**Background**

People who want a group photo from beyond arm's length carry a stick or ask a stranger. We make phone accessories on our own lines and tooling, and want to add a pocket selfie quadcopter: a small flying camera that lives beside the phone, takes off from the hand and lands in it. Our benches assemble with hand tools.

**Goals**

- Take 5 MP stills and 1080p video, controlled from a phone over Wi-Fi out to 20 m.
- Hover for 3 minutes on a charge.
- Hold height and place by itself indoors, where there is no satellite signal.
- Be safe to grip by its edges: no blade may reach outside the body's faces or outline, in flight or in the pocket.
- Give the user one control on the body that stops all fans at once, even if the flight software hangs.
- Let a repairer replace the battery without damage to the case.

**Constraints**

- Volume: 20,000 a year.
- Size: at most 105 x 75 x 12 mm over everything that stands out.
- Mass: at most 75 g, ready to fly.
- Pocket and handling loads: a fingertip's push of 50 N on the middle of a fan, on the middle of the underside, or on the top face between the fans must leave no damage.
- Charging: through a USB 2.0 Micro-B socket (mouth 6.9 x 1.85 mm). It must bear a plug pushed in with 35 N.
- Environment: dry, calm air, indoors or out. Rain protection is not needed.

**Design reasoning**

### Lifting 75 g out of a 12 mm slab

At the mass limit each of four fans lifts 18.8 g. The thickness limit rules the rest: fans, motors, battery and circuits must share one shallow case, and the skins have to take a 50 N fingertip.

| Choice | Taken | Alternative | Why it loses |
|---|---|---|---|
| Fans | four fixed fans in ducts through the body | open rotors on folding arms | the blades leave the outline in flight, so guards would have to fold too |
| Plan size | 94.5 x 67.4 mm, bores 30.6 | the full 105 x 75 mm, bores about 34 | annulus up 32%, but shells about 6.5 g heavier; power goes as mass^1.5/√area, 1.15/1.15, so nothing is gained |
| Supply | two cells in series, 7.4 V | one cell, 3.7 V | full lift needs about 30,600 rpm; at 8000 rpm/V that is 3.8 V before any loss |
| Case | aluminium, 0.7 mm skins | polycarbonate of equal stiffness | it needs skins of 0.7 x ∛(70/2.3) = 2.2 mm; with 8.8 mm of contents that makes 13.2 mm |

### Fans and drives

The impellers are 29.8 mm across, which leaves 0.4 mm at the tips. Diagonal fans turn alike and neighbours turn opposite ways, so their torques cancel.

Each impeller sits directly on a 10 mm brushless outrunner. I estimate 16 g of lift at 24,000 rpm and 1.3 mN m, and 26 g at 2.1 mN m. The motor gives 1.5 mN m rated and 2.6 peak. A 67 g craft needs 1.3 x 16.75/16 = 1.36 mN m in hover; at 75 g it would need 1.52, just over the rating. Total lift is 4 x 26 = 104 g. Each motor draws 2.2 A at most from a 5 A bridge.

Two 1 x 3 x 1 mm bearings carry the shaft, and a fingertip must not reach them. The bell's flange therefore lands on the seat's rim after 0.2 mm, while the boss inside is still 0.2 mm short of the upper bearing.

### Three struts under a fingertip

The motor seat hangs on three struts, 2.2 mm deep and 9.9 mm long. Two are 1.3 mm wide. Fixed at both ends and with an equal share of the push, each sees 50/3 x 9.9/2 = 83 N mm. Beside the seat, a relief under the bell's flange leaves them 2.0 mm deep, and 83/(1.3 x 2.0²/6) = 96 MPa.

The third is 2.6 mm wide and carries the motor leads in a 1.8 mm groove. Its outer end runs into the lead channel, where only the 0.7 mm floor is left. That end holds little moment, so I treat the strut as a cantilever from the seat: 16.7 x 9.9 = 165 N mm on 0.69 mm³ at the same relief, or 240 MPa.

This settles the shells' process. Pressure die-cast alloy yields near 160 MPa; 6061-T6 milled from plate yields at about 275. The thin root still has to be proved by a test.

### A cross of room between four ducts

What the ducts leave is a cross: a bay in the middle and a narrow arm toward each end.

- **Bay, low:** two cells of 19 x 28 x 5.5 mm, one each side of the sensors, with 0.45 mm above them for swelling.
- **Bay, high:** the main board, 56.8 x 35.4 mm. The tallest plugs on it end 0.25 mm below the roof.
- **Front arm:** the camera in a silicone cage, squeezed between the shells.
- **Rear arm:** the USB socket on its own small board. The two rear ducts stop the board when a plug is pushed in.

In the lower half, the ducts' inner walls are separate liners. With solid metal there, the motor leads would have to be threaded through a hole, or laid in a slot that stays open to the fan. Instead the leads are laid in from above and a notched liner goes over them. Its channel is 1.3 mm wide at the narrowest, enough for the camera's flat cable on edge, or for the USB wires two by two.

### Seeing the floor and being heard through metal

A sonar and a downward camera hold height and place. The sonar's horn is a moulding whose ears lie under two blocks of the lower shell. They bear on 2 x 1.4 x 11 mm, so a 50 N push gives 1.6 MPa, and the horn's back stays 0.25 mm off the sensor board.

An aluminium case blocks Wi-Fi. Each long side therefore has a polycarbonate window, 24 mm long and full height, with an antenna behind it. The antenna's two sprung legs land on the main board as the lid closes, so no lead ties the lid to the rest.

The power button is the only control. It puts all four motor bridges to sleep through a latch and a transistor, without the flight controller. The latch keeps them asleep after the button is released, until the flight controller has restarted.

### Pieces and processes

| Piece (count) | Material | Process | What it asks of the shape |
|---|---|---|---|
| Lower, upper shell (1 each) | aluminium 6061-T6 | milled from plate, anodised | round inside corners, mostly 1.05 mm |
| Impellers (2 of each hand) | PC | injection moulded | blades that do not overlap in plan |
| Side piece (2), side tab (4), button (1) | PC | injection moulded | gates off the fitting faces |
| Duct liner (2), sonar dish (1) | ABS | injection moulded | 0.6° draft on the liner's duct walls |
| Camera cage (1) | silicone | pressed in a mould | side windows by slides |
| Screw cover (4) | TPU | injection moulded | parting at the barb |
| Antenna strip (2) | spring steel 301, gold plated | stamped, formed | legs along the grain |
| Clamp strip (2) | stainless steel 304 | stamped | flat |
| Sensor plate (1) | aluminium 5052-H32 | stamped, embossed, anodised | shallow cone |
| Camera window (1) | acrylic | laser cut | plain disc |
| Main, sensor, socket boards (1 each) | FR4 | etched, reflowed | clear of the ducts |
| Cushions, heat pads, barometer foam | foam, rubber | die-cut | flat |

Motors, cells with their tapes, cameras, sonar, chips, connectors and screws are bought.

### Closing it, and opening it again

1. Sonar dish and sensor plate go in from below; the button and the sensor board follow from above.
2. The motors, with impellers fitted, are screwed from below.
3. Cells, each on its release strip, and socket board go in. Two pins then guide the main board onto the sensor board's connector.
4. Camera, liners and motor plugs follow. The cells are plugged in last, so the board stays dead until then.
5. The lid takes two screws from above and four from below, under push-in covers. The camera window is bonded to the lower shell only, so the lid still lifts off.

The cells lie under the main board. To replace them, the repairer unplugs, unscrews and lifts that board, then pulls the tab at each cell's outer end. With the lid and its side windows off, the lower shell is open there down to the floor, so the adhesive strip under the cell can be drawn out flat; it stretches and lets go.

### Check against the brief

The model printed after this text does not yet have the guards above and below each fan that are called for below.

- **Size:** met without the fan guards, 94.5 x 67.4 x 10.6 mm with button, covers and motors, of the 105 x 75 x 12 mm allowed. The guards may add 1.4 mm in height at most; whether they can hold 50 N within that must still be checked.
- **Mass:** met on paper without the fan guards. The design figure is 61 g; my tally of the pieces comes nearer 67 g, which leaves 8 g of the 75 for them and for the circuits not yet drawn.
- **3 minutes:** to be tested. 0.26 Ah at 38 W, or 5.1 A, gives 3.0 minutes; my estimate for hover is 4 A.
- **Stills and video:** met by the camera module, which is rated for 5 MP and 1080p.
- **20 m range, holding place:** to be tested, the antennas with the case closed. The radio, flight controller, motion sensor, charger, speed controllers, voltage converters and fuse are not drawn, and still need room on the main board.
- **Blades inside the body:** missed. No blade leaves the faces or the outline, but the ducts have no grille, so a finger can still reach in from above, or between the struts from below. Before release each duct must get a guard above and below its fan that keeps a fingertip off the blades even at 50 N, and lift, motor torque, mass and hover time must be tested with the guards in place: hover already takes 1.36 of the rated 1.5 mN m. With 7 g of guards it takes 1.3 x 18.5/16 = 1.50, before the bars cost any air. So the bars have to be worked out together with the fans and motors that must carry them.
- **Stop control:** met on paper for cutting the power. Sleeping bridges do not brake, so the fans coast. Their run-down time must be worked out and measured; if they do not stop at once, the latch must make the bridges brake. A hung flight controller is reset, and lets go of the bridges, only after 4 s. With a transistor alone the fans could start again if the button is released sooner, so a flip-flop holds the transistor on. Only the flight controller's start-up program clears it, once the button is released, and then locks that pin until the next reset.
- **50 N on a fan:** to be tested, because of the wide strut's thin root and the 240 MPa beside its seat.
- **50 N underneath:** to be tested. The sonar dish's ears see only 1.6 MPa, but a push on the button ends on its switch, and the sensor plate has no backing round the lens.
- **50 N on top:** to be tested. A 0.7 mm roof clamped across 29.7 mm sinks about 0.14 mm over a cell, but the side window interrupts the wall nearby. In the middle the ducts stand 37.7 mm apart diagonally, and 0.14 x (37.7/29.7)² = 0.23 mm, hardly less than the 0.25 mm above the plugs. What the heat pad then passes on to the processor must be worked out.
- **USB charging:** the Micro-B mouth is met, 6.9 x 1.85 mm. The 35 N push is to be tested at the socket's solder joints.
- **Battery replacement:** met for the case, but the main board must come out. A pouch cell bent or pierced in peeling can catch fire, so each lies on a 0.15 mm strip that lets go when its tab is pulled. The wrap round the cell is only 0.05 mm thick, which leaves 0.45 mm for swelling, or 8% of the cell's thickness; whether that is enough for the cell's whole life must still be checked.
- **Dry, calm air:** to be tested in flight. The motors are open. Lift of 1.55 times the weight leaves little for gusts, and the fan guards will take some of it.
- **20,000 a year:** not costed. Each shell is held three times for milling, which is the likely bottleneck; the machine time for 40,000 shells a year has to be worked out. Assembly itself suits hand tools: it takes screws, plugs, glue and a few soldered wires.

The blades are up to 1.15 mm thick so that the melt reaches their tips. That costs some efficiency.

design.py (build123d, millimetres) builds the pieces and their assembly, and ends with product, the parts list, where each made piece names the folder of its shop programs. Its other words: bodies: what moves as one, the first standing still; joins: how the copies of a body hold; joints: a tree, each at 0 in the pose drawn; flexible: thin and springy; stops: copies that meet at the end of a range; followers: pushed along until they touch; cables: drawn only; order: each copy with the way it comes from, and how far; show: about six seconds of the product at work; yearly: how many are made in a year; spec: the ratings, loads, sizes and flows of such a product; drives: what moves each axis; tools: tool points with their payload; balances: it walks, flies, swims or balances. Part 1 of 2:

FILE: design.py
"""Pocket flying camera: four ducted fans in a milled, anodised aluminium case."""
import math

from build123d import *


# ---- Case. Heights count from its underside; the camera looks along +y.
WIDTH, LENGTH, HEIGHT = 67.4, 94.5, 10.2
LIFT, BELL_PROUD = 0.3, 0.1         # screw covers and button stand out so far below the case, and the motors above it
SEAM = HEIGHT / 2
SIDE_X, END_Y = WIDTH / 2, LENGTH / 2
CORNER_R = 16.7
FAN_X, FAN_Y = SIDE_X - CORNER_R, END_Y - CORNER_R
EDGE, SEAM_EDGE = 0.2, 0.1          # chamfers
SKIN, DUCT_WALL, SIDE_WALL, END_WALL = 0.7, 0.8, 0.9, 1.1
BAY_Y, SPINE_X, POCKET_R = 18, 15, 1.05
CEILING = HEIGHT - SKIN
FIT, DRAFT, ROOT_R = 0.1, 0.6, 0.25  # mouldings: room in their notches, degrees on deep walls, radius in corners
GATE_POCKET = (0.5, 1.6, 0.6)       # sinks a gate's vestige behind an edge that fits its notch: depth, width and height

# ---- Ducts. Name: place, azimuth of the lead strut, sense (+1 anticlockwise), azimuth of a blade, of a bell slot.
FANS = {
    "front left": ((-FAN_X, FAN_Y), 330, -1, 20, 10),
    "front right": ((FAN_X, FAN_Y), 210, 1, 55, 15),
    "rear right": ((FAN_X, -FAN_Y), 150, -1, 2, 18),
    "rear left": ((-FAN_X, -FAN_Y), 30, 1, 8, 50),
}
FAN_XY = [fan[0] for fan in FANS.values()]
BORE, LIP_R = 30.6, 1
BORE_R = BORE / 2
DUCT_R = BORE_R + DUCT_WALL
SEAT_D, SEAT_CUP_D, SEAT_HOLE_D, MOTOR_PCD = 10.8, 9.2, 3.6, 6.5
SEAT_H, SEAT_RELIEF_D = 2, 11.8     # the seat's rim lies 0.2 under the bell's flange, and takes a push on the bell
SEAT_FLAT, SEAT_FLAT_R = 3.9, 2.1   # two flats in the cup clock the motor's base
STRUT_ANGLES = (120, 240)           # of the plain struts, from the lead strut
STRUT_W, LEAD_STRUT_W, STRUT_H, STRUT_BLEND = 1.3, 2.6, 2.2, 1.3     # deep enough for a fingertip's 50 N on the motor
GROOVE_W = 1.8                      # takes the three motor leads
LINER_FROM, LINER_TO = -42, 34      # degrees from the crosswise axis, toward the nearer end
LINER_WALL, LINER_ROOF_Y, LINER_NOTCH_H = 1, 23.2, 0.9
LINER_H = SEAM - SKIN - FIT         # so that it never holds the seam open
LINER_PLAY = 0.05                   # round its post, and behind the ducts' walls
TONGUE_FROM, TONGUE_TO, TONGUE_H = -46, -35, 2.2    # two tongues lap behind those walls and keep it out of the fans

# ---- Screws in metal, all M1.2 x 0.25, and their posts
SCREW_D, SCREW_PITCH, SCREW_CLEAR = 1.2, 0.25, 1.3
HEAD_D, HEAD_H, SINK_D = 2.1, 0.5, 2.2
PILOT_D, PILOT_LEAD_IN = 1.1, 0.1   # the screws roll their own thread, 60% deep and without chips, since the smallest tap is M1.6
MOTOR_SCREW_ANGLES = (60, 180, 300)
MOTOR_SCREW_L, SHORT_SCREW_L, LONG_SCREW_L = 2, 2.5, 4
CASE_SCREWS = [(x, y) for x in (-31, 31) for y in (-19.8, 19.8)]       # from below
COVER_D, CASE_SCREW_Z, CASE_PILOT = 2.4, 3.6, 3.3
COVER_GRIP, COVER_BARB_Z = 0.2, 1.2  # the barb that keeps a cover in its hole
TALL_POST_Y, TALL_POST_D, TALL_POST_Z, TALL_POST_PILOT = 37.5, 2.4, 8.9, 3.4
TALL_POSTS = [(0, -TALL_POST_Y), (0, TALL_POST_Y)]
POST_D, POST_PILOT = 2.8, 2.4
MAIN_POSTS = [(x, y) for x in (-7, 7) for y in (-15.3, 15.3)]
SENSOR_POSTS = [(0, -16.7), (0, 16.7)]
SOCKET_SCREWS = [(-5.7, -44.4), (5.7, -44.4)]
DECK, LEDGE_X, LEDGE_Y, LEDGE_PILOT = 3.1, 4.5, -40, 2.2       # the two small boards lie at DECK
CROSS_RIB_W = 1.2                   # ties each post of the sensor board to the posts beside it
PAD_Z, PAD_X, PAD_FROM, PAD_TO = 8.1, 26.5, 24, 39.6            # pads inside the upper shell

# ---- Side pieces and their tabs
NOTCH_L, EAR_L, EAR_H, EAR_R = 24, 35.4, 6, 2.5
FOOT_DEPTH, FOOT_R, RAIL_DEPTH, RAIL_R = 1.3, 1.05, 2, 1.5
SIDE_T, SHELF_DEPTH, SHELF_FROM, BACK_RAIL_L, BACK_RAIL_Z = 1.1, 2.3, 10, 26.4, 0.9
TAB_Y, TAB_W, TAB_L, TAB_T = 15, 4, 5.3, 1.3
PEG_X, PEG_D, PEG_HOLE_D = 30.7, 3, 3.2
TAB_SCREW_D, TAB_HEAD, TAB_PILOT, EYE_D = 1, (1.8, 0.4), (0.8, 2.6), 1.1      # M1, two diameters deep in the peg
TAB_SCREWS = [(x, y) for x in (-PEG_X, PEG_X) for y in (-TAB_Y, TAB_Y)]
STRIP_W, STRIP_T = 2.6, 0.3
STRIP_Z = PAD_Z - SIDE_T - STRIP_T

# ---- Antennas: an inverted F in each side window, a quarter wave (27 on polycarbonate) from its ground pad to its tip
ANTENNA_T, ANTENNA_BEND_R, ARM_W, ARM_Z, ARM_TIP = 0.15, 0.6, 2, 4, -7.5
LEG_W, FEED_LEG, GROUND_LEG, ARM_PEGS, ARM_PEG = 1.2, 5.5, 8.5, (-6, 7), (0.9, 0.6)     # places along the arm; a peg's diameter and height
LEG_SLOPE, KNUCKLE_TURN, KNUCKLE_TIP, CONTACT_X = 15, 45, 0.8, 27       # each leg is a spring that lands on a pad of the main board
ANTENNA_X = SIDE_X - FOOT_DEPTH + FIT
LEG_FREE = 6                        # degrees that a leg is bent further than it sits: 0.55 at the knuckle, 0.7 N

# ---- Camera in the front wall
WINDOW_SEAT_D, WINDOW_SEAT_DEPTH, WINDOW_T, LENS_HOLE_D = 8, 0.55, 0.5, 6
CAGE_W, CAGE_H, CAGE_L, CAGE_RIB_W, CAGE_RIB_PITCH, CAGE_SQUEEZE = 8.6, 7.9, 5.6, 1.1, 2.8, 0.2    # its back corners stop on the ducts
CAGE_FRONT, CAGE_WINDOW, CAGE_POCKET = 1.6, (2, 3.6), 6.3      # the pocket is stretched over the camera
CAMERA_SIDE, CAMERA_L, BARREL_D, BARREL_L = 6.5, 3.3, 4.7, 1.9
CAMERA_Y = END_Y - END_WALL - CAGE_FRONT
FLEX_W, FLEX_T, FLEX_Z, FLEX_FOLD_R = 2.8, 0.12, 0.9, 0.4       # its flat cable stands on edge under the liner's roof
FLEX_PAST_POST, FLEX_SWERVE, FLEX_RISER_Y = 1.45, 5, 19.2

# ---- Micro-USB B receptacle (USB 2.0 Micro-B: mouth 6.9 x 1.85) and its opening
USB_MOUTH, USB_SHEET, USB_L, USB_SETBACK = (6.9, 1.85), 0.3, 5, 0.1
USB_LEGS = 2.15                     # its two legs enter the board so far behind the mouth (Amphenol 10118193)
USB_OPENING, USB_TOP_R, USB_BOTTOM_R = (8, 3), 0.3, 1.25

# ---- Sensor cluster underneath
PLATE_W, PLATE_L, PLATE_ARC_R, PLATE_T, PLATE_RECESS = 20.8, 36, 16.9, 0.35, 0.4
SONAR_Y, FLOW_Y, BUTTON_Y = -4.1, 6.3, -12.9
SONAR_SIDE, SONAR_H = 5.2, 1.15
DISH_SIDE, DISH_R, DISH_WALL = 16.2, 6, 1
DISH_EAR, DISH_EAR_Z = (19.2, 11), (0.45, 1.55)     # its ears lie in pockets under two blocks of the shell, which take a finger's push
BLOCK_TO, BLOCK_L = 10.9, 14
HORN_MOUTH, HORN_THROAT, HORN_DEPTH = (13.8, 4.8), (7.6, 1.6), 1.75     # side and corner radius
HORN_BACK, HORN_GAP = ((15, 5.4), (9.4, 2.4)), 0.25                     # it stays clear of the sensor board
PIN_D, PIN_X = 1.4, 9.2             # a pin on each block passes through both boards, so that their stacking connector meets in line
PINS = [(-PIN_X, SONAR_Y), (PIN_X, SONAR_Y)]
BUTTON_LOBE, FLOW_LOBE_D, FLOW_LOBE_T, FLOW_NECK = (4.6, 2.1), 7.2, 1.2, 6.2     # the button's lobe: width, and reach past the button
CONE_D, CONE_FLOOR_D, CONE_DEPTH = 13.6, 8.8, 0.6
FLOW_BARREL_D, FLOW_SIDE = 3, 4
BUTTON_D, BUTTON_TIP_D, BUTTON_FLANGE_D, BUTTON_HOLE_D = 2.4, 2, 3.2, 2.6
SLEEVE_D, SLEEVE_TOP = 4.5, 2.6         # guides the button's flange
BUTTON_FLAT = 1.25                      # from the axis to a flat on the flange, which keeps the gate's vestige off the sleeve
BUTTON_PLAY, BUTTON_BEVEL = 0.05, 0.3   # the switch trips while the button still stands 0.1 proud; the bevel lets a fingertip follow
SWITCH_H, SWITCH_TRAVEL = 0.6, 0.15     # Panasonic EVPAW
BUTTON_STROKE = BUTTON_PLAY + SWITCH_TRAVEL

# ---- Motor (heights from its base) and impeller
BELL_D, BELL_FROM, BELL_FLANGE_D, BELL_FLANGE_T, BELL_WALL, BELL_LID = 10, 1.5, 11.2, 0.3, 0.55, 0.6
MOTOR_H = HEIGHT + BELL_PROUD - SKIN
BELL_SLOT_R, BELL_SLOT_W, BELL_SLOT_ARC, BELL_EDGE = 3.2, 1.1, 32, 0.1
END_FLOAT = 0.4                     # the magnets hold the rotor up; pushed down, its flange lands on the seat before its boss meets the bearing
BASE_H, TUBE_D, TUBE_H = 1.3, 3.9, 7.4
SHAFT_D, BEARING_D, BEARING_W, BEARING_Z = 1, 3, 1, 0.3
CORE_D, CORE_Z, CORE_H, TEETH, TOOTH_W, POLES = 7.7, 2.8, 4, 9, 0.7, 12
CORE_YOKE, POLE_NOTCH = 0.35, (0.5, 0.6)    # the ring under the teeth; a notch between two poles, from the core outward and across
FAN_D, HUB_H, HUB_RIB_W, BLADES = 29.8, 7.4, 0.8, 6
HUB_PRESS = 0.02                    # only centres the hub, with 7 MPa at most; adhesive carries the torque
HUB_STEP = (10.8, 0.15)             # the sunk ring round the bell: diameter and depth
HUB_D = 12                          # the least wall that fills in polycarbonate
HUB_Z = SKIN + BELL_FROM + BELL_FLANGE_T
# Blade sections: radius, centres of the leading and the trailing edge (y, z), camber
BLADE = [
    (5.2, (1.6, 6.6), (-1.5, 0.6), 0.3),
    (7.6, (1.9, 6.6), (-2.4, 0.8), 0.35),
    (10.1, (2.0, 6.5), (-3.3, 1.0), 0.4),
    (12.6, (2.2, 6.4), (-3.7, 1.2), 0.4),
    (15.1, (2.4, 6.2), (-3.9, 1.4), 0.4),
]
# Share of the chord from the nose, and the thickness there. Between its thin edges a blade is full enough for polycarbonate to fill
AEROFOIL = [(0, 0.5), (0.15, 1.05), (0.4, 1.15), (0.65, 1.1), (0.85, 1), (1, 0.4)]

# ---- Boards, cells and pads
BOARD_T, BOARD_GAP, BOARD_HOLE_D, PIN_HOLE_D = 0.8, 0.3, 1.4, PIN_D + FIT
STACK_XY, STACK = (0, 8.1), (5.7, 3.7, 3)       # Hirose DF12, 14 ways: length, width and mated height
DECK_TOP = DECK + BOARD_T
MAIN_Z, MAIN_SIZE = DECK_TOP + STACK[2], (56.8, 35.4)
MAIN_TOP = MAIN_Z + BOARD_T
SENSOR_SIZE, SENSOR_ARM, SENSOR_LUGS = (17, 26.8), (9, 36.8), (21.6, 4.4)
SOCKET_BOARD_W, SOCKET_BOARD_FROM, SOCKET_BOARD_TO, HARNESS_PAD_Y = 15, END_WALL + FIT - END_Y, -39.6, -41.4
CELL_SIZE, CELL_TERRACE, TAPE_T = (19, 28, 5.5), (1.6, 2), 0.05     # 0.45 is left above a cell for swelling
RELEASE_W, RELEASE_T, RELEASE_TAB = 10, 0.15, (0.9, 3.5)            # the strip under a cell; its tab's reach past the cell, and height
CELL_Z = SKIN + RELEASE_T
CELL_X = BLOCK_TO + TAPE_T + CELL_SIZE[0] / 2
CELL_PLUG_X, CELL_PLUG = 24.9, (2.6, 4, 0.7)                        # Hirose BM25: two 10 A contacts and four for signals
TAIL_W, TAIL_T, TAIL_R = 5, 0.2, 0.8                                # each cell's flexible tail folds round the board's edge
CAMERA_PLUG_Y, CAMERA_PLUG = 12.6, (5.3, 2, 0.6)                    # Hirose BM23, 16 ways
PLUG_WALL, PLUG_GRIP, STIFFENER_T = 0.3, 0.02, 0.2                  # a socket's contacts give by PLUG_GRIP, and hold its plug
CUSHION, CUSHION_X, PAD_R = (4, 24, 0.65), 25.6, 0.5
PROCESSOR_PAD_T, PAD_T = 1, 1.25    # heat pads are squeezed by a fifth, foam by a third
PROCESSOR_XY, PROCESSOR = (0, 0), (8, 8, 1)
DRIVER_X, DRIVER_Y, DRIVER = 13.4, 10.4, (3, 3, 0.8)
BAROMETER_XY, BAROMETER = (-25.6, -8.7), (2, 2.5, 0.95)
STOP_LATCH_XY, STOP_LATCH = (13.4, -5.8), (2, 3.1, 0.9)             # sizes over the leads
STOP_TRANSISTOR_XY, STOP_TRANSISTOR = (17, -5.8), (2.9, 2.4, 1.1)
MOTOR_PLUG_X, PLUG_Y, PLUG_PITCH, PLUG_H, PLUG_EXIT = 7.1, 10.6, 1.2, 1.55, 2.3     # the harness plugs in between the rear motors
CARD_XY = (-1.5, -2.5)
QUARTERS = [(-1, 1), (1, 1), (1, -1), (-1, -1)]                 # in the order of FANS
LEAD_D, MOTOR_LEAD_D = 0.5, 0.6
CATCH = 0.3                         # of the wire plugs and the card holder

UP = (Align.CENTER, Align.CENTER, Align.MIN)
DOWN = (Align.CENTER, Align.CENTER, Align.MAX)
FROM_X = (Align.MIN, Align.CENTER)


def polar(r, degrees):
    return r * math.cos(math.radians(degrees)), r * math.sin(math.radians(degrees))


def tips(sketch):
    """The sharp corners at which a sketch points outward: in a pocket, a cutter rounds them."""
    found = []
    for face in sketch.faces():
        for vertex in face.vertices():
            at = Vector(vertex)
            ways = [e % t * way for e in face.edges() for t, way in ((0, 1), (1, -1)) if (e @ t - at).length < 1e-4]
            between = ways[0] + ways[1]
            if between.length > 0.05 and face.is_inside(at + between.normalized() * 0.02):
                found.append(vertex)
    return found


def duct_places():
    """Each duct's frame, with its lead strut along +x."""
    return [Location((*xy, 0), (0, 0, strut)) for xy, strut, *_ in FANS.values()]


# ---------------------------------------------------------------- sketches of the case
def case_outline():
    with BuildSketch() as s:
        RectangleRounded(WIDTH, LENGTH, CORNER_R)
    return s.sketch


def duct_openings():
    """The three air passages between the struts of one duct."""
    with BuildSketch() as s:
        Circle(BORE_R)
        Circle(SEAT_D / 2, mode=Mode.SUBTRACT)
        Rectangle(BORE, LEAD_STRUT_W, align=FROM_X, mode=Mode.SUBTRACT)
        with Locations(*[Rotation(Z=a) for a in STRUT_ANGLES]):
            Rectangle(BORE, STRUT_W, align=FROM_X, mode=Mode.SUBTRACT)
        fillet(tips(s.sketch_local), STRUT_BLEND)
    return s.sketch


def seat_cup(play=0):
    """The cup that takes a motor's base, with a flat toward each plain strut."""
    with BuildSketch() as s:
        Circle(SEAT_CUP_D / 2 - play)
        with Locations(*[Rotation(Z=a) * Pos(SEAT_FLAT - play, 0) for a in STRUT_ANGLES]):
            Rectangle(SEAT_CUP_D, SEAT_CUP_D, align=FROM_X, mode=Mode.SUBTRACT)
        fillet(tips(s.sketch_local), SEAT_FLAT_R - play)
    return s.sketch


def cavity():
    """The cross of free room between the ducts."""
    with BuildSketch() as s:
        Rectangle(WIDTH - 2 * SIDE_WALL, 2 * BAY_Y)
        Rectangle(2 * SPINE_X, LENGTH - 2 * END_WALL)
        with Locations(*FAN_XY):
            Circle(DUCT_R, mode=Mode.SUBTRACT)
        fillet(tips(s.sketch_local), POCKET_R)
    return s.sketch


def duct_sector(sx, sy, *angles):
    """A sector about one duct's axis, through angles from the crosswise axis."""
    corners = [(0, 0), *[polar(DUCT_R + 5, a) for a in angles]]
    points = [(sx * (FAN_X - u), sy * (FAN_Y + v)) for u, v in corners]
    with BuildSketch() as s:
        Polygon(*points[::-sx * sy], align=None)
    return s.sketch


def liner_sector(sx, sy, play=0):
    """The part of a duct's circle in which the liner is the wall."""
    return duct_sector(sx, sy, LINER_FROM + play, 0, LINER_TO - play)


def lower_room():
    """The lower shell's pocket above DECK."""
    with BuildSketch() as s:
        add(cavity())
        Rectangle(WIDTH + 5, NOTCH_L)
        for sx, sy in QUARTERS:
            add(liner_sector(sx, sy))
        with Locations(*FAN_XY):
            Circle(BORE_R - 1.5, mode=Mode.SUBTRACT)
        for x, y in MAIN_POSTS:     # each post is tied to the duct beside it
            fan = Vector(math.copysign(FAN_X, x), math.copysign(FAN_Y, y))
            with Locations(Location((x, y, 0), (0, 0, math.degrees(math.atan2(fan.Y - y, fan.X - x))))):
                Circle(POST_D / 2, mode=Mode.SUBTRACT)
                Rectangle(POST_D, POST_D, align=FROM_X, mode=Mode.SUBTRACT)
        with Locations(*TALL_POSTS):
            Circle(TALL_POST_D / 2, mode=Mode.SUBTRACT)
        fillet(tips(s.sketch_local), POCKET_R)
    return s.sketch


def lower_floor():
    """The lower shell's pocket below DECK."""
    with BuildSketch() as s:
        add(lower_room())
        with Locations(*SENSOR_POSTS):
            Circle(POST_D / 2, mode=Mode.SUBTRACT)
        for x, y in MAIN_POSTS:
            rib = Vector(0, math.copysign(SENSOR_POSTS[-1][1], y)) - Vector(x, y)
            with Locations(Location((x, y, 0), (0, 0, math.degrees(math.atan2(rib.Y, rib.X))))):
                Rectangle(rib.length, CROSS_RIB_W, align=FROM_X, mode=Mode.SUBTRACT)
        for side, align in ((-1, Align.MAX), (1, Align.MIN)):
            with Locations((side * (DISH_SIDE / 2 + FIT), SONAR_Y)):
                RectangleRounded(BLOCK_TO - DISH_SIDE / 2 - FIT, BLOCK_L, PAD_R, align=(align, Align.CENTER), mode=Mode.SUBTRACT)
            with Locations((side * LEDGE_X, LEDGE_Y)):
                Rectangle(8, 8, align=(align, Align.MAX), mode=Mode.SUBTRACT)
        fillet(tips(s.sketch_local), POCKET_R)
    return s.sketch


def upper_room():
    """The upper shell's pocket below its pads."""
    with BuildSketch() as s:
        add(cavity())
        Rectangle(WIDTH + 5, NOTCH_L)
        fillet(tips(s.sketch_local), POCKET_R)
    return s.sketch


def upper_ceiling():
    """The upper shell's pocket between its pads."""
    with BuildSketch() as s:
        add(upper_room())
        with GridLocations(2 * PAD_X + 10, NOTCH_L + 10, 2, 2):
            Rectangle(10, 10, mode=Mode.SUBTRACT)
        with GridLocations(1, PAD_FROM + PAD_TO, 1, 2):
            Rectangle(SPINE_X, PAD_TO - PAD_FROM, mode=Mode.SUBTRACT)
        fillet(tips(s.sketch_local), POCKET_R)
    return s.sketch


def edge_notches(depth, length, radius, ys=(0,)):
    """Round-cornered notches in both long edges."""
    with BuildSketch() as s:
        with Locations(*[(side * SIDE_X, y) for side in (-1, 1) for y in ys]):
            if 2 * radius < length:
                RectangleRounded(2 * depth, length, radius)
            else:
                SlotOverall(2 * depth, length)
    return s.sketch


def plate_outline(play=0):
    with BuildSketch() as s:
        Rectangle(PLATE_W - 2 * play, PLATE_L - 2 * play)
        with Locations(*FAN_XY):
            Circle(PLATE_ARC_R + play, mode=Mode.SUBTRACT)
        fillet(tips(s.sketch_local), POCKET_R - play)
    return s.sketch


def dish_outline(play=0):
    """The sonar dish with the lobe round the button."""
    with BuildSketch() as s:
        with Locations((0, SONAR_Y)):
            RectangleRounded(DISH_SIDE + 2 * play, DISH_SIDE + 2 * play, DISH_R + play)
        with Locations((0, BUTTON_Y - BUTTON_LOBE[1] - play)):
            RectangleRounded(BUTTON_LOBE[0] + 2 * play, DISH_R, 1.6 + play, align=(Align.CENTER, Align.MIN))
        rim = SONAR_Y - DISH_SIDE / 2 - play
        fillet(s.vertices().filter_by_position(Axis.Y, rim - FIT, rim + FIT), 0.6 - play)
    return s.sketch


def dish_ears(play=0):
    with BuildSketch() as s:
        with Locations((0, SONAR_Y)):
            RectangleRounded(DISH_EAR[0] + 2 * play, DISH_EAR[1] + 2 * play, POCKET_R - FIT + play)
    return s.sketch


def flow_lobe(play=0):
    with BuildSketch() as s:
        with Locations((0, FLOW_Y)):
            Circle(FLOW_LOBE_D / 2 + play)
        with Locations((0, FLOW_Y - FLOW_LOBE_D / 2 + 0.8)):
            Rectangle(FLOW_NECK + 2 * play, FLOW_LOBE_D / 2)
    return s.sketch


def sensor_window():
    with BuildSketch() as s:
        add(dish_outline(FIT))
        with Locations((0, FLOW_Y)):
            Circle(CONE_D / 2 + 2 * FIT)
    return s.sketch


def seam_openings(seam, bottom_r):
    """What both shells lose at the seam: the ears of the side pieces, the camera's seat and the socket's opening."""
    with BuildPart() as p:
        for side in (-1, 1):
            with BuildSketch(Plane.YZ.offset(side * SIDE_X)):
                with Locations((0, seam)):
                    RectangleRounded(EAR_L, EAR_H, EAR_R)
            extrude(amount=FOOT_DEPTH, both=True)
        with BuildSketch(Plane.XZ.offset(END_Y)):
            with Locations((0, seam)):
                RectangleRounded(*USB_OPENING, bottom_r)
        extrude(amount=END_WALL, both=True)
        with Locations(Plane((0, END_Y, seam), z_dir=(0, 1, 0))):
            Cylinder(LENS_HOLE_D / 2, 2 * END_WALL)
            Cylinder(WINDOW_SEAT_D / 2, 2 * WINDOW_SEAT_DEPTH)
            Cone(WINDOW_SEAT_D / 2, WINDOW_SEAT_D / 2 + 2 * EDGE, 2 * EDGE)
    return p.part


# ---------------------------------------------------------------- made pieces
def make_lower_shell():
    with BuildPart() as p:
        extrude(case_outline(), SEAM)
        chamfer(p.edges().group_by(Axis.Z)[-1], SEAM_EDGE)
        with Locations(*[(x, y, STRUT_H) for x, y in FAN_XY]):
            Cylinder(BORE_R, SEAM, align=UP, mode=Mode.SUBTRACT)
        openings = duct_openings()
        with BuildSketch():
            with Locations(*duct_places()):
                add(openings)
        extrude(amount=STRUT_H, mode=Mode.SUBTRACT)
        chamfer(p.edges().group_by(Axis.Z)[0], EDGE)
        # motor seats, and the groove for the leads
        with Locations(*[(x, y, SEAT_H) for x, y in FAN_XY]):
            Cylinder(SEAT_RELIEF_D / 2, STRUT_H, align=UP, mode=Mode.SUBTRACT)
        cup = seat_cup()
        with BuildSketch(Plane.XY.offset(SKIN)):
            with Locations(*duct_places()):
                add(cup)
                Rectangle(BORE_R - 1, GROOVE_W, align=FROM_X)
        extrude(amount=STRUT_H, mode=Mode.SUBTRACT)
        with Locations(*duct_places()):
            Cylinder(SEAT_HOLE_D / 2, 2 * SKIN, mode=Mode.SUBTRACT)
            with PolarLocations(MOTOR_PCD / 2, 3, MOTOR_SCREW_ANGLES[0]):
                with Locations(Rotation(180, 0, 0)):
                    CounterSinkHole(SCREW_CLEAR / 2, SINK_D / 2, SKIN, 90)
        # inside
        extrude(Pos(Z=DECK) * lower_room(), SEAM, dir=(0, 0, 1), mode=Mode.SUBTRACT)
        extrude(Pos(Z=SKIN) * lower_floor(), DECK - SKIN, dir=(0, 0, 1), mode=Mode.SUBTRACT)
        with Locations(*[(x, y, SEAM) for x, y in MAIN_POSTS]):
            Cylinder(POST_D / 2, MAIN_Z - SEAM, align=UP)
        for places, diameter, foot in ((TALL_POSTS, TALL_POST_D, SEAM), (PINS, PIN_D, DECK)):
            with Locations(*[(x, y, foot) for x, y in places]):
                Cylinder(diameter / 2, TALL_POST_Z - foot, align=UP)
        chamfer(p.edges().group_by(Axis.Z)[-1], EDGE)
        # openings
        extrude(edge_notches(FOOT_DEPTH, NOTCH_L, FOOT_R), SKIN, mode=Mode.SUBTRACT)
        extrude(sensor_window(), SKIN, mode=Mode.SUBTRACT)
        extrude(plate_outline(), PLATE_RECESS, mode=Mode.SUBTRACT)
        extrude(dish_ears(FIT), DISH_EAR_Z[1], mode=Mode.SUBTRACT)
        add(seam_openings(SEAM, USB_BOTTOM_R), mode=Mode.SUBTRACT)
        # screw holes
        with Locations(*[Location((x, y, 0), (180, 0, 0)) for x, y in CASE_SCREWS]):
            CounterBoreHole(SCREW_CLEAR / 2, COVER_D / 2, CASE_SCREW_Z, SEAM)
        for places, top, depth in ((TALL_POSTS, TALL_POST_Z, TALL_POST_PILOT), (MAIN_POSTS, MAIN_Z, POST_PILOT),
                                   (SENSOR_POSTS, DECK, DECK), (SOCKET_SCREWS, DECK, LEDGE_PILOT)):
            with Locations(*[(x, y, top) for x, y in places]):
                CounterSinkHole(PILOT_D / 2, PILOT_D / 2 + PILOT_LEAD_IN, depth, 90)
    return p.part


def make_upper_shell():
    """Its origin lies in the seam."""
    with BuildPart() as p:
        extrude(case_outline(), SEAM)
        chamfer(p.edges().group_by(Axis.Z)[0], SEAM_EDGE)
        chamfer(p.edges().group_by(Axis.Z)[-1], EDGE)
        with Locations(*FAN_XY):
            Cylinder(BORE_R, SEAM, align=UP, mode=Mode.SUBTRACT)
        fillet([w.edge() for w in p.faces().sort_by(Axis.Z)[-1].inner_wires()], LIP_R)
        extrude(upper_room(), PAD_Z - SEAM, dir=(0, 0, 1), mode=Mode.SUBTRACT)
        extrude(upper_ceiling(), CEILING - SEAM, dir=(0, 0, 1), mode=Mode.SUBTRACT)
        extrude(Pos(Z=SEAM) * edge_notches(RAIL_DEPTH, NOTCH_L, RAIL_R), -SKIN, mode=Mode.SUBTRACT)
        extrude(Pos(Z=SEAM) * edge_notches(TAB_L, TAB_W, TAB_W / 2, (-TAB_Y, TAB_Y)), -TAB_T, mode=Mode.SUBTRACT)
        add(seam_openings(0, USB_TOP_R), mode=Mode.SUBTRACT)
        with Locations(*[(x, y, SEAM) for x, y in TAB_SCREWS]):
            Cylinder(PEG_HOLE_D / 2, HEIGHT - PAD_Z, align=DOWN, mode=Mode.SUBTRACT)
        with Locations(*TALL_POSTS):    # the posts of the lower shell locate it in these sockets
            Cylinder((TALL_POST_D + FIT) / 2, TALL_POST_Z - SEAM, align=UP, mode=Mode.SUBTRACT)
            with Locations((0, 0, SEAM)):
                CounterSinkHole(SCREW_CLEAR / 2, SINK_D / 2, HEIGHT - TALL_POST_Z, 90)
        with Locations(*[Location((x, y, 0), (180, 0, 0)) for x, y in CASE_SCREWS]):
            CounterSinkHole(PILOT_D / 2, PILOT_D / 2 + PILOT_LEAD_IN, CASE_PILOT, 90)
    return p.part


def blade_arc(row):
    """Three points of a blade section's camber line."""
    _, lead, trail, camber = row
    chord = (Vector(lead) - Vector(trail)).normalized()
    return lead, ((lead[0] + trail[0]) / 2 - chord.Y * camber, (lead[1] + trail[1]) / 2 + chord.X * camber), trail


def blade_section(row):
    """An aerofoil laid along the camber line: round at the nose, and tapering to a thin tail."""
    camber = Edge.make_three_point_arc(*blade_arc(row))
    back, face = ([camber @ share + (camber % share).rotate(Axis.Z, side) * thick / 2 for share, thick in AEROFOIL] for side in (-90, 90))
    with BuildSketch() as s:
        with BuildLine():
            flanks = Spline(*back), Spline(*face)
            TangentArc(back[-1], face[-1], tangent=flanks[0] % 1)
            TangentArc(face[0], back[0], tangent=-(flanks[1] % 0))
        make_face()
    return s.sketch


def make_impeller_ccw():
    taper = HUB_H * math.tan(math.radians(DRAFT))
    with BuildPart() as blade:
        loft([Plane.YZ.offset(row[0]) * blade_section(row) for row in BLADE])
        Cylinder(FAN_D / 2, 3 * HUB_H, rotation=(0, 0, 180), mode=Mode.INTERSECT)
    with BuildPart() as p:
        Cone(HUB_D / 2 + taper, HUB_D / 2, HUB_H, rotation=(0, 0, 30), align=UP)
        fillet(p.edges().sort_by(Axis.Z)[-1], 0.2)
        with PolarLocations(0, BLADES):
            add(blade.part)
        roots = p.edges().filter_by(GeomType.BSPLINE).filter_by(lambda e: all(math.hypot((e @ t).X, (e @ t).Y) < HUB_D / 2 + ROOT_R for t in (0, 1)))
        fillet(roots, ROOT_R)
        Cone(BELL_D / 2 + taper, BELL_D / 2, HUB_H, rotation=(0, 0, 30), align=UP, mode=Mode.SUBTRACT)
        with BuildSketch():     # straight ribs in the drafted bore grip the bell
            with PolarLocations(BELL_D / 2, BLADES):
                Rectangle(HUB_RIB_W, HUB_RIB_W)
            Circle((BELL_D - HUB_PRESS) / 2, mode=Mode.SUBTRACT)
        extrude(amount=HUB_H)
        Cone(BELL_D / 2 + 0.3, BELL_D / 2 - 0.1, 0.8, rotation=(0, 0, 30), align=UP, mode=Mode.SUBTRACT)
        with Locations((0, 0, HUB_H)):
            Cylinder(HUB_STEP[0] / 2, HUB_STEP[1], rotation=(0, 0, 30), align=DOWN, mode=Mode.SUBTRACT)
    return p.part


def make_impeller_cw():
    with BuildPart() as p:
        add(make_impeller_ccw())
        mirror(about=Plane.XZ, mode=Mode.REPLACE)
    return p.part


def make_side_piece():
    """The radio and lamp window of the right side; its outer face is x = 0."""
    length, plate = NOTCH_L - 2 * FIT, FOOT_DEPTH - FIT
    with BuildPart() as p:
        with BuildSketch(Plane.YZ):
            with Locations((0, SKIN + FIT)):
                Rectangle(length, HEIGHT - SIDE_T - SKIN - FIT, align=(Align.CENTER, Align.MIN))
            with Locations((0, SEAM)):
                RectangleRounded(EAR_L - 2 * FIT, EAR_H - 2 * FIT, EAR_R - FIT)
        extrude(amount=-plate)
        with Locations(Plane.YZ.offset(-plate) * Pos(EAR_L / 2 - FIT, SEAM)):
            Box(*GATE_POCKET, align=(Align.MAX, Align.CENTER, Align.MIN), mode=Mode.SUBTRACT)
        for z, high, depth, radius in ((0, SKIN + FIT, plate, FOOT_R - FIT), (HEIGHT - SIDE_T, SIDE_T, RAIL_DEPTH - FIT, RAIL_R - FIT)):
            with BuildSketch(Plane.XY.offset(z)) as rail:
                Rectangle(depth, length, align=(Align.MAX, Align.CENTER))
                fillet(rail.vertices().group_by(Axis.X)[0], radius)
            extrude(amount=high)
        outer = p.edges().filter_by(Axis.Y).group_by(Axis.X)[-1].sort_by(Axis.Z)
        chamfer([outer[0], outer[-1]], EDGE)
        # two shelves that the clamp strip bears on, notched for the pegs of the tabs
        with BuildSketch(Plane.XY.offset(PAD_Z - SIDE_T)):
            with Locations((-plate, 0)):
                Rectangle(SHELF_DEPTH, 2 * TAB_Y - SIDE_T, align=(Align.MAX, Align.CENTER))
                Rectangle(SHELF_DEPTH, 2 * SHELF_FROM, align=(Align.MAX, Align.CENTER), mode=Mode.SUBTRACT)
            with Locations(*[(PEG_X - SIDE_X - 2, y) for y in (-TAB_Y, TAB_Y)]):
                SlotCenterToCenter(4, PEG_HOLE_D, mode=Mode.SUBTRACT)
        extrude(amount=SIDE_T)
        # rail that hooks behind the wall of the lower shell
        with Locations((-SIDE_WALL - FIT, 0, BACK_RAIL_Z)):
            Box(SIDE_T, BACK_RAIL_L, SIDE_T, align=(Align.MAX, Align.CENTER, Align.MIN))
        with Locations(*[Plane((-plate, -along, ARM_Z), z_dir=(-1, 0, 0)) for along in ARM_PEGS]):      # pegs that locate the antenna
            Cylinder(ARM_PEG[0] / 2, ARM_PEG[1], align=UP)
        with BuildSketch(Plane.XZ):     # blends under the top rail and over the back rail
            for z, way in ((HEIGHT - SIDE_T, -1), (BACK_RAIL_Z + SIDE_T, 1)):
                with Locations((-plate - ROOT_R / 2, z + way * ROOT_R / 2)):
                    Rectangle(ROOT_R, ROOT_R)
                with Locations((-plate - ROOT_R, z + way * ROOT_R)):
                    Circle(ROOT_R, mode=Mode.SUBTRACT)
        extrude(amount=length / 2 - RAIL_R, both=True)
    return p.part


def make_side_tab():
    """Its origin lies on the peg's axis, in the face that bears on the shell."""
    with BuildPart() as p:
        with BuildSketch() as s:
            with Locations((SIDE_X - PEG_X, 0)):
                Rectangle(TAB_L - FIT, TAB_W - 2 * FIT, align=(Align.MAX, Align.CENTER))
            fillet(s.vertices().group_by(Axis.X)[0], TAB_W / 2 - 1.5 * FIT)
        extrude(amount=TAB_T)
        chamfer(p.edges().filter_by(Axis.Y).group_by(Axis.X)[-1].sort_by(Axis.Z)[-1], EDGE)
        with Locations((SIDE_X - PEG_X - TAB_L + FIT, 0)):
            Box(*GATE_POCKET, align=(*FROM_X, Align.MIN), mode=Mode.SUBTRACT)
        peg = HEIGHT - TAB_T - STRIP_Z - STRIP_T - FIT      # ends short, so that the strip clamps the side piece
        Cylinder(PEG_D / 2, peg, align=DOWN)
        chamfer(p.edges().sort_by(Axis.Z)[0], EDGE)
        with Locations((0, 0, -peg)):
            Cylinder(TAB_PILOT[0] / 2, TAB_PILOT[1], align=UP, mode=Mode.SUBTRACT)
    return p.part


def leg_runs():
    """The straight runs of an antenna's leg: up the side piece from the middle of the arm, and down the slope to the knuckle."""
    bend, (cos, sin) = ANTENNA_BEND_R + ANTENNA_T / 2, polar(1, LEG_SLOPE)
    slope = (ANTENNA_X - CONTACT_X - ANTENNA_BEND_R - ANTENNA_T - 2 * bend * sin) / cos
    return MAIN_TOP + ANTENNA_BEND_R + ANTENNA_T - 2 * bend * cos + slope * sin - ARM_Z, slope


def make_antenna_strip():
    """Its arm lies along x, and z = 0 is the face that is bonded to the side piece."""
    rise, slope = leg_runs()
    bend = ANTENNA_BEND_R + ANTENNA_T / 2
    with BuildPart() as p:
        with BuildSketch() as arm:
            with Locations((ARM_TIP, 0)):
                Rectangle(GROUND_LEG + LEG_W / 2 - ARM_TIP, ARM_W, align=FROM_X)
            fillet(arm.vertices().sort_by_distance((GROUND_LEG, ARM_W))[1:], ANTENNA_T)
            with Locations(*[(along, 0) for along in ARM_PEGS]):
                Circle((ARM_PEG[0] + FIT) / 2, mode=Mode.SUBTRACT)
        extrude(amount=ANTENNA_T)
        with BuildSketch(*[Plane.YZ.offset(along) for along in (FEED_LEG, GROUND_LEG)]):
            with BuildLine():
                upright = Line((ARM_W / 2, ANTENNA_T / 2), (rise, ANTENNA_T / 2))
                root = JernArc(upright @ 1, upright % 1, bend, 90 + LEG_SLOPE)
                spring = Line(root @ 1, root @ 1 + root % 1 * slope)
                knuckle = JernArc(spring @ 1, spring % 1, bend, -KNUCKLE_TURN)
                Line(knuckle @ 1, knuckle @ 1 + knuckle % 1 * KNUCKLE_TIP)
            trace(line_width=ANTENNA_T)
        extrude(amount=LEG_W / 2, both=True)
    return p.part


def make_clamp_strip():
    with BuildPart() as p:
        with BuildSketch():
            SlotCenterToCenter(2 * TAB_Y, STRIP_W)
            with GridLocations(2 * TAB_Y, 1, 2, 1):
                Circle(EYE_D / 2, mode=Mode.SUBTRACT)
        extrude(amount=STRIP_T)
    return p.part


def liner_plan():
    """What lies between the front ducts."""
    with BuildSketch() as s:
        for sx in (-1, 1):
            add(liner_sector(sx, 1, 0.4))
        Rectangle(FAN_X, 2 * (FAN_Y + polar(DUCT_R, LINER_TO)[1] - 0.4), mode=Mode.INTERSECT)
        with Locations((0, FAN_Y + polar(DUCT_R, LINER_FROM)[1] + 0.4)):
            Rectangle(2 * (FAN_X - polar(DUCT_R, LINER_FROM)[0]) - 1, 5, align=(Align.CENTER, Align.MIN))
        with Locations((0, TALL_POST_Y)):
            Rectangle(TALL_POST_D * 2, 2 * (FAN_Y + polar(DUCT_R, LINER_TO)[1] - 0.4 - TALL_POST_Y))
        with Locations(*FAN_XY[:2]):
            Circle(BORE_R, mode=Mode.SUBTRACT)
    return s.sketch


def liner_channel():
    """The room between the liner's walls: roofed over the narrows, open toward the bay."""
    high = LINER_H
    with BuildPart() as p:
        with Locations((0, FAN_Y)):
            Box(FAN_X, 2 * DUCT_R, high - LINER_WALL, align=UP)
        with Locations((0, LINER_ROOF_Y)):
            Box(FAN_X, FAN_X, high, align=(Align.CENTER, Align.MAX, Align.MIN))
        with Locations(*FAN_XY[:2]):
            Cone(BORE_R + LINER_WALL, BORE_R + LINER_WALL + high * math.tan(math.radians(DRAFT)), high, align=UP, mode=Mode.SUBTRACT)
        fillet(p.edges().filter_by(GeomType.CIRCLE).filter_by_position(Axis.Z, high - LINER_WALL - FIT, high - LINER_WALL + FIT), ROOT_R)
    return p.part


def liner_tongues():
    """They reach from the liner's walls to behind the walls of the lower shell."""
    with BuildSketch() as s:
        for sx in (-1, 1):
            add(duct_sector(sx, 1, TONGUE_FROM, TONGUE_TO))
        with BuildSketch(mode=Mode.INTERSECT):
            with Locations(*FAN_XY[:2]):
                Circle(DUCT_R + LINER_PLAY + LINER_WALL)
                Circle(DUCT_R + LINER_PLAY, mode=Mode.SUBTRACT)
    return s.sketch


def make_duct_liner():
    """Closes the two ducts of one end toward the centreline, and roofs the cable channel."""
    high = LINER_H
    with BuildPart() as p:
        extrude(liner_plan(), high, dir=(0, 0, 1))
        with Locations(*FAN_XY[:2]):
            Cone(BORE_R, BORE_R + high * math.tan(math.radians(DRAFT)), high, align=UP, mode=Mode.SUBTRACT)
        add(liner_channel(), mode=Mode.SUBTRACT)
        extrude(liner_tongues(), TONGUE_H, dir=(0, 0, 1))
        with Locations((0, TALL_POST_Y)):
            Cylinder(TALL_POST_D / 2 + LINER_PLAY, high, align=UP, mode=Mode.SUBTRACT)
        with Locations(*duct_places()[:2]):
            Box(2 * DUCT_R + 1, GROOVE_W + 2 * FIT, LINER_NOTCH_H, align=UP, mode=Mode.SUBTRACT)
    return p.part


def horn(mouth, throat, z0, z1):
    with BuildPart() as p:
        for (side, radius), z in ((mouth, z0), (throat, z1)):
            with BuildSketch(Plane((0, SONAR_Y, z))):
                RectangleRounded(side, side, radius)
        loft(ruled=True)
    return p.part


def make_sonar_dish():
    rim = SKIN + DISH_WALL
    with BuildPart() as p:
        extrude(dish_outline(), rim)
        chamfer(p.edges().group_by(Axis.Z)[0], EDGE)
        extrude(Pos(Z=SKIN) * flow_lobe(), FLOW_LOBE_T)
        extrude(Pos(Z=DISH_EAR_Z[0]) * dish_ears(), DISH_EAR_Z[1] - DISH_EAR_Z[0])
        add(horn(*HORN_BACK, rim, DECK - HORN_GAP))
        add(horn(HORN_MOUTH, HORN_THROAT, 0, HORN_DEPTH), mode=Mode.SUBTRACT)
        with Locations((0, SONAR_Y)):
            Box(SONAR_SIDE + 4 * FIT, SONAR_SIDE + 4 * FIT, DECK, align=UP, mode=Mode.SUBTRACT)
        outline = dish_outline()
        with BuildSketch(Plane.XY.offset(rim)):
            with Locations((0, BUTTON_Y)):
                Circle(SLEEVE_D / 2)
            add(outline, mode=Mode.INTERSECT)
        extrude(amount=SLEEVE_TOP - rim)
        with Locations((0, BUTTON_Y, rim)):
            Cylinder(BUTTON_FLANGE_D / 2 + FIT, DECK, align=UP, mode=Mode.SUBTRACT)
        with Locations((0, BUTTON_Y)):
            Cylinder(BUTTON_HOLE_D / 2, DECK, align=UP, mode=Mode.SUBTRACT)
            Cone(BUTTON_HOLE_D / 2 + BUTTON_BEVEL, BUTTON_HOLE_D / 2, BUTTON_BEVEL, align=UP, mode=Mode.SUBTRACT)
        with Locations((0, FLOW_Y)):
            Cylinder(FLOW_BARREL_D / 2 + FIT, DECK, align=UP, mode=Mode.SUBTRACT)
    return p.part


def plate_cone(z):
    """The sunk ring round the flow camera, standing on height z."""
    with BuildPart() as p:
        with Locations((0, FLOW_Y, z)):
            Cone(CONE_D / 2, CONE_FLOOR_D / 2, CONE_DEPTH, align=UP)
    return p.part


def plate_opening():
    with BuildSketch() as s:
        add(dish_outline(FIT))
        add(flow_lobe(FIT))
    return s.sketch


def make_sensor_plate():
    with BuildPart() as p:
        extrude(plate_outline(FIT), PLATE_T)
        add(plate_cone(PLATE_T))
        add(plate_cone(0), mode=Mode.SUBTRACT)
        extrude(plate_opening(), DECK, mode=Mode.SUBTRACT)
    return p.part


def make_power_button():
    """Its origin lies in the face of the flange that rests on the dish."""
    stem = SKIN + DISH_WALL
    with BuildPart() as p:
        Cylinder(BUTTON_FLANGE_D / 2, DECK - SWITCH_H - BUTTON_PLAY - stem, align=UP)
        split(bisect_by=Plane.YZ.offset(BUTTON_FLAT), keep=Keep.BOTTOM)
        Cylinder(BUTTON_D / 2, stem - FIT, align=DOWN)
        Cylinder(BUTTON_TIP_D / 2, stem + LIFT, align=DOWN)
        fillet(p.edges().sort_by(Axis.Z)[0], 0.2)
    return p.part


def make_camera_cage():
    """Soft mount of the camera. It looks along +z, and z = 0 bears on the case's front wall."""
    with BuildPart() as p:
        with BuildSketch():
            RectangleRounded(CAGE_W, CAGE_H, 0.5)
            with GridLocations(CAGE_RIB_PITCH, 1, 3, 1):
                SlotOverall(HEIGHT - 2 * SKIN + 2 * CAGE_SQUEEZE, CAGE_RIB_W, rotation=90)
        extrude(amount=-CAGE_L)
        Cylinder((LENS_HOLE_D - FIT) / 2, END_WALL - WINDOW_SEAT_DEPTH - FIT / 2, align=UP)
        Cylinder(BARREL_D / 2, 2 * CAGE_L, mode=Mode.SUBTRACT)
        with Locations((0, 0, -CAGE_FRONT)):
            Box(CAGE_POCKET, CAGE_POCKET, CAGE_L, align=DOWN, mode=Mode.SUBTRACT)
        with Locations((0, 0, -CAGE_FRONT - 0.5)):
            Box(CAGE_W, CAGE_WINDOW[1], CAGE_WINDOW[0], align=DOWN, mode=Mode.SUBTRACT)
    return p.part


def make_camera_window():
    with BuildPart() as p:
        Cylinder(WINDOW_SEAT_D / 2 - FIT, WINDOW_T, align=UP)
    return p.part


def make_screw_cover():
    with BuildPart() as p:
        Cylinder(COVER_D / 2, COVER_BARB_Z, align=UP)
        with Locations((0, 0, COVER_BARB_Z)):
            Cylinder((COVER_D + COVER_GRIP) / 2, LIFT + CASE_SCREW_Z - HEAD_H - COVER_BARB_Z, align=UP)
        chamfer(p.edges().sort_by(Axis.Z)[-1], 0.4)
        fillet(p.edges().sort_by(Axis.Z)[0], LIFT)
    return p.part


def board_of(shapes, holes, corner, pins=(), gap=BOARD_GAP):
    """A bare board: rectangles (width, length, y) that keep clear of the ducts, with holes for its screws and locating pins."""
    with BuildPart() as p:
        with BuildSketch() as s:
            for width, length, y in shapes:
                with Locations((0, y)):
                    Rectangle(width, length)
            with Locations(*FAN_XY):
                Circle(DUCT_R + gap, mode=Mode.SUBTRACT)
            fillet(s.vertices(), corner)
            with Locations(*holes):
                Circle(BOARD_HOLE_D / 2, mode=Mode.SUBTRACT)
            for xy in pins:
                with Locations(xy):
                    Circle(PIN_HOLE_D / 2, mode=Mode.SUBTRACT)
        extrude(amount=BOARD_T)
    return p.part


def make_main_board():
    return board_of([(*MAIN_SIZE, 0)], MAIN_POSTS, 0.5, PINS)


def make_sensor_board():
    return board_of([(*SENSOR_SIZE, 0), (*SENSOR_ARM, 0), (*SENSOR_LUGS, SONAR_Y)], SENSOR_POSTS, 1, PINS)


def make_socket_board():
    """It nests between the rear ducts and the end wall, which locate it and take the plug's push."""
    return board_of([(SOCKET_BOARD_W, SOCKET_BOARD_TO - SOCKET_BOARD_FROM, (SOCKET_BOARD_FROM + SOCKET_BOARD_TO) / 2)], SOCKET_SCREWS, 0.5, gap=FIT)


def soft_pad(width, length, thickness):
    with BuildPart() as p:
        with BuildSketch():
            RectangleRounded(width, length, PAD_R)
        extrude(amount=thickness)
    return p.part


def make_cell_cushion():
    return soft_pad(*CUSHION)


def make_processor_pad():
    return soft_pad(*PROCESSOR[:2], PROCESSOR_PAD_T)


def make_driver_pad():
    return soft_pad(DRIVER[0] + 0.4, DRIVER[1] + 0.4, PAD_T)


def make_barometer_foam():
    """Its adhesive faces the upper shell, so that bare open cells lie over the barometer's port."""
    return soft_pad(3.5, 3.5, PAD_T)


# ---------------------------------------------------------------- bought pieces
def make_motor_base():
    with BuildPart() as p:
        extrude(seat_cup(FIT / 2), BASE_H)
        chamfer(p.edges().group_by(Axis.Z)[0], 0.15)
        Cylinder(TUBE_D / 2, TUBE_H, align=UP)
        Cylinder(BEARING_D / 2 - 0.3, TUBE_H, align=UP, mode=Mode.SUBTRACT)
        Cylinder(BEARING_D / 2, BEARING_Z + BEARING_W, align=UP, mode=Mode.SUBTRACT)
        with Locations((0, 0, TUBE_H)):
            Cylinder(BEARING_D / 2, BEARING_W, align=DOWN, mode=Mode.SUBTRACT)
        with PolarLocations(MOTOR_PCD / 2, 3, MOTOR_SCREW_ANGLES[0]):
            Cylinder(SCREW_D / 2, BASE_H, align=UP, mode=Mode.SUBTRACT)
        with Locations((SEAT_CUP_D / 2, 0)):
            Box(3.6, GROOVE_W, BASE_H, align=UP, mode=Mode.SUBTRACT)
    return p.part


def make_motor_core():
    with BuildPart() as p:
        with BuildSketch(Plane.XY.offset(CORE_Z)):
            Circle(CORE_D / 2)
            Circle(CORE_D / 2 - 0.3, mode=Mode.SUBTRACT)
            with PolarLocations(CORE_D / 2, TEETH, 180 / TEETH):
                Rectangle(1, 0.6, mode=Mode.SUBTRACT)
            with PolarLocations(0, TEETH):
                Rectangle(CORE_D / 2 - 0.2, TOOTH_W, align=FROM_X)
            Circle(TUBE_D / 2 + CORE_YOKE)
            Circle(TUBE_D / 2, mode=Mode.SUBTRACT)
        extrude(amount=CORE_H)
    return p.part


def make_motor_winding():
    with BuildPart() as coil:
        with BuildSketch(Plane.YZ.offset(TUBE_D / 2 + 0.4)):
            with Locations((0, CORE_Z + CORE_H / 2)):
                RectangleRounded(TOOTH_W + 0.8, CORE_H + 1, 0.5)
                Rectangle(TOOTH_W, CORE_H, mode=Mode.SUBTRACT)
        extrude(amount=1.05)
    with BuildPart() as p:
        with BuildSketch(Plane.XY.offset(CORE_Z - 0.7)):    # the links between the coils
            Circle(TUBE_D / 2 + 1.1)
            Circle(TUBE_D / 2 + 0.7, mode=Mode.SUBTRACT)
        extrude(amount=0.4)
        with PolarLocations(0, TEETH):
            add(coil.part)
    return p.part


def make_motor_bearing():
    with BuildPart() as p:
        Cylinder(BEARING_D / 2, BEARING_W, align=UP)
        Cylinder(SHAFT_D / 2, BEARING_W, align=UP, mode=Mode.SUBTRACT)
    return p.part


def make_motor_bell():
    with BuildPart() as p:
        with Locations((0, 0, BELL_FROM)):
            Cylinder(BELL_D / 2, MOTOR_H - BELL_FROM, align=UP)
            Cylinder(BELL_FLANGE_D / 2, BELL_FLANGE_T, align=UP)
            Cylinder(BELL_D / 2 - BELL_WALL, MOTOR_H - BELL_FROM - BELL_LID, align=UP, mode=Mode.SUBTRACT)
        with Locations((0, 0, MOTOR_H)):
            Cylinder(0.9, MOTOR_H - TUBE_H - END_FLOAT, align=DOWN)
            Cylinder(0.85, 0.15, align=DOWN, mode=Mode.SUBTRACT)
            Cylinder(SHAFT_D / 2, MOTOR_H, align=DOWN, mode=Mode.SUBTRACT)
        with BuildSketch(Plane.XY.offset(MOTOR_H)):
            with BuildLine(mode=Mode.PRIVATE) as middle:
                CenterArc((0, 0), BELL_SLOT_R, -BELL_SLOT_ARC / 2, BELL_SLOT_ARC)
            with PolarLocations(0, 4):
                SlotArc(middle.wire(), BELL_SLOT_W)
        extrude(amount=-BELL_LID, mode=Mode.SUBTRACT)
        chamfer(p.edges().group_by(Axis.Z)[-1], BELL_EDGE)
    return p.part

def make_motor_magnets():
    with BuildPart() as p:
        with BuildSketch(Plane.XY.offset(CORE_Z - 0.2)):
            Circle(BELL_D / 2 - BELL_WALL)
            Circle(CORE_D / 2 + 0.15, mode=Mode.SUBTRACT)
            with PolarLocations(CORE_D / 2, POLES):
                Rectangle(*POLE_NOTCH, align=FROM_X, mode=Mode.SUBTRACT)
        extrude(amount=CORE_H + 0.4)
    return p.part


def make_motor_shaft():
    with BuildPart() as p:
        with Locations((0, 0, MOTOR_H)):
            Cylinder(SHAFT_D / 2, MOTOR_H + 0.5, align=DOWN)
        with Locations((0, 0, BEARING_Z - 0.05)):
            Cylinder(SHAFT_D / 2, 0.3, align=DOWN, mode=Mode.SUBTRACT)
            Cylinder(SHAFT_D / 2 - 0.1, 0.3, align=DOWN)
    return p.part


def make_motor_clip():
    with BuildPart() as p:
        with BuildSketch(Plane.XY.offset(BEARING_Z - 0.05)):
            Circle(1)
            Circle(SHAFT_D / 2 - 0.1, mode=Mode.SUBTRACT)
            Rectangle(2, 0.6, align=FROM_X, mode=Mode.SUBTRACT)
        extrude(amount=-0.3)
    return p.part


def make_screw(length, countersunk=False, diameter=SCREW_D, head=(HEAD_D, HEAD_H)):
    """A micro screw with a cross recess. A countersunk one counts its length from the top of its head."""
    top = 0 if countersunk else head[1]
    with BuildPart() as p:
        Cylinder(diameter / 2, length, align=DOWN)
        chamfer(p.edges().sort_by(Axis.Z)[0], 0.12)
        if countersunk:
            Cone(diameter / 2, SINK_D / 2, (SINK_D - diameter) / 2, align=DOWN)
        else:
            Cylinder(head[0] / 2, head[1], align=UP)
            fillet(p.edges().sort_by(Axis.Z)[-1], 0.15)
        with Locations((0, 0, top)):
            for turn in (0, 90):
                Box(diameter, diameter / 4, 0.3, rotation=(0, 0, turn), align=DOWN, mode=Mode.SUBTRACT)
    return p.part


def make_cell():
    """A pouch cell; the thin sealed terrace at +x carries its protection and its tail."""
    with BuildPart() as p:
        Box(*CELL_SIZE, align=UP)
        with Locations((CELL_SIZE[0] / 2, 0, CELL_TERRACE[1])):
            Box(2 * CELL_TERRACE[0], CELL_SIZE[1], CELL_SIZE[2], align=UP, mode=Mode.SUBTRACT)
        fillet(p.edges().group_by(Axis.Z)[-1], 0.6)
    return p.part


def make_cell_tape():
    """Wraps the cell, but for the end at which its tail comes out."""
    width, length, high = CELL_SIZE
    with BuildPart() as p:
        with Locations((-TAPE_T / 2, 0)):
            Box(width + TAPE_T, length + 2 * TAPE_T, high + 2 * TAPE_T, align=UP)
        with Locations((0, 0, TAPE_T)):
            Box(width, length, high, align=UP, mode=Mode.SUBTRACT)
        with Locations((width / 2, 0, CELL_TERRACE[1] + TAPE_T)):
            Box(2 * CELL_TERRACE[0], length + 2 * TAPE_T, high, align=UP, mode=Mode.SUBTRACT)
    return p.part


def make_release_strip():
    """Lies between the wrapped cell and the floor, with its tab upright at the cell's outer end. Pulled out flat, it stretches and lets go."""
    with BuildPart() as p:
        with Locations((CELL_SIZE[0] / 2 + RELEASE_TAB[0], 0)):
            for length, high in ((CELL_SIZE[0], RELEASE_T), (RELEASE_T, RELEASE_TAB[1])):
                Box(length, RELEASE_W, high, align=(Align.MAX, Align.CENTER, Align.MIN))
    return p.part


def make_cell_tail():
    """From the right cell's terrace round the main board's edge, with a stiffener over its plug. Each pole is a layer of 70 um copper."""
    x, z, end = MAIN_SIZE[0] / 2 + BOARD_GAP + TAIL_T / 2, MAIN_TOP + CELL_PLUG[2] + TAIL_T / 2, CELL_PLUG_X - CELL_PLUG[0] / 2
    with BuildPart() as p:
        with BuildSketch(Plane.XZ):
            with BuildLine():
                FilletPolyline((x, CELL_Z + TAPE_T + CELL_TERRACE[1]), (x, z), (end, z), radius=TAIL_R)
            trace(line_width=TAIL_T)
        extrude(amount=TAIL_W / 2, both=True)
        with Locations((CELL_PLUG_X, 0, z + TAIL_T / 2)):
            Box(CELL_PLUG[0], TAIL_W, STIFFENER_T, align=UP)
    return p.part


def make_camera_cable():
    """Cut to shape: on edge round the post and through the channel, up in front of the main board, and folded once to lie over its socket."""
    start, step = CAMERA_Y - CAMERA_L, END_Y - END_WALL - CAGE_L - 2 * FIT
    camera_z, deck = SEAM - CAGE_POCKET / 2 + 2 * FIT, MAIN_TOP + CAMERA_PLUG[2]
    fold_z, fold_x, riser = deck + FLEX_T / 2 - FLEX_FOLD_R, FLEX_FOLD_R, FLEX_RISER_Y + FLEX_W
    with BuildPart() as p:
        with BuildSketch():     # its way, seen from above
            with BuildLine():
                Line((FLEX_PAST_POST, start), (FLEX_PAST_POST, TALL_POST_Y))
                swerve = TangentArc((FLEX_PAST_POST, TALL_POST_Y), (FLEX_PAST_POST / 2, TALL_POST_Y - FLEX_SWERVE / 2), tangent=(0, -1))
                TangentArc(swerve @ 1, (0, TALL_POST_Y - FLEX_SWERVE), tangent=swerve % 1)
                Line((0, TALL_POST_Y - FLEX_SWERVE), (0, FLEX_RISER_Y))
            trace(line_width=FLEX_T)
        extrude(amount=HEIGHT)
        with BuildSketch(Plane.YZ):     # its outline, seen from the side
            Polygon((start, camera_z), (start, camera_z + FLEX_W), (step - 0.4, camera_z + FLEX_W), (step - 1, FLEX_Z + FLEX_W), (riser, FLEX_Z + FLEX_W),
                    (riser, fold_z), (FLEX_RISER_Y, fold_z), (FLEX_RISER_Y, FLEX_Z + FLEX_W), (riser, FLEX_Z), (step, FLEX_Z), (step, camera_z), align=None)
        extrude(amount=FLEX_W, both=True, mode=Mode.INTERSECT)
        with BuildSketch(Plane.XZ.offset(-riser)):      # the fold
            with BuildLine():
                CenterArc((fold_x, fold_z), FLEX_FOLD_R, 90, 90)
            trace(line_width=FLEX_T)
        extrude(amount=FLEX_W)
        with BuildSketch(Plane.XY.offset(deck)):        # the flat end
            Polygon((fold_x, riser), (fold_x, CAMERA_PLUG_Y + FLEX_W), (-CAMERA_PLUG[0] / 2, CAMERA_PLUG_Y + CAMERA_PLUG[1] / 2), (0, CAMERA_PLUG_Y),
                    (CAMERA_PLUG[0] / 2, CAMERA_PLUG_Y), (fold_x + FLEX_W, CAMERA_PLUG_Y + FLEX_W), (fold_x + FLEX_W, FLEX_RISER_Y), align=None)
        extrude(amount=FLEX_T)
        with Locations((0, CAMERA_PLUG_Y, deck)):
            Box(*CAMERA_PLUG[:2], FLEX_T + STIFFENER_T, align=UP)
    return p.part


def make_camera_module():
    with BuildPart() as p:
        Box(CAMERA_SIDE, CAMERA_SIDE, CAMERA_L, align=DOWN)
        Cylinder(BARREL_D / 2, BARREL_L, align=UP)
        chamfer(p.edges().sort_by(Axis.Z)[-1], 0.3)
        with Locations((0, 0, BARREL_L)):
            Cone(0.7, 1.3, 0.4, align=DOWN, mode=Mode.SUBTRACT)
    return p.part


def make_flow_camera():
    with BuildPart() as p:
        Box(FLOW_SIDE, FLOW_SIDE, DECK - SKIN - FLOW_LOBE_T - 2 * FIT, align=DOWN)
        Cylinder(FLOW_BARREL_D / 2, DECK - SKIN, align=DOWN)
        with Locations((0, 0, SKIN - DECK)):
            Cone(0.8, 0.4, 0.3, align=UP, mode=Mode.SUBTRACT)
    return p.part
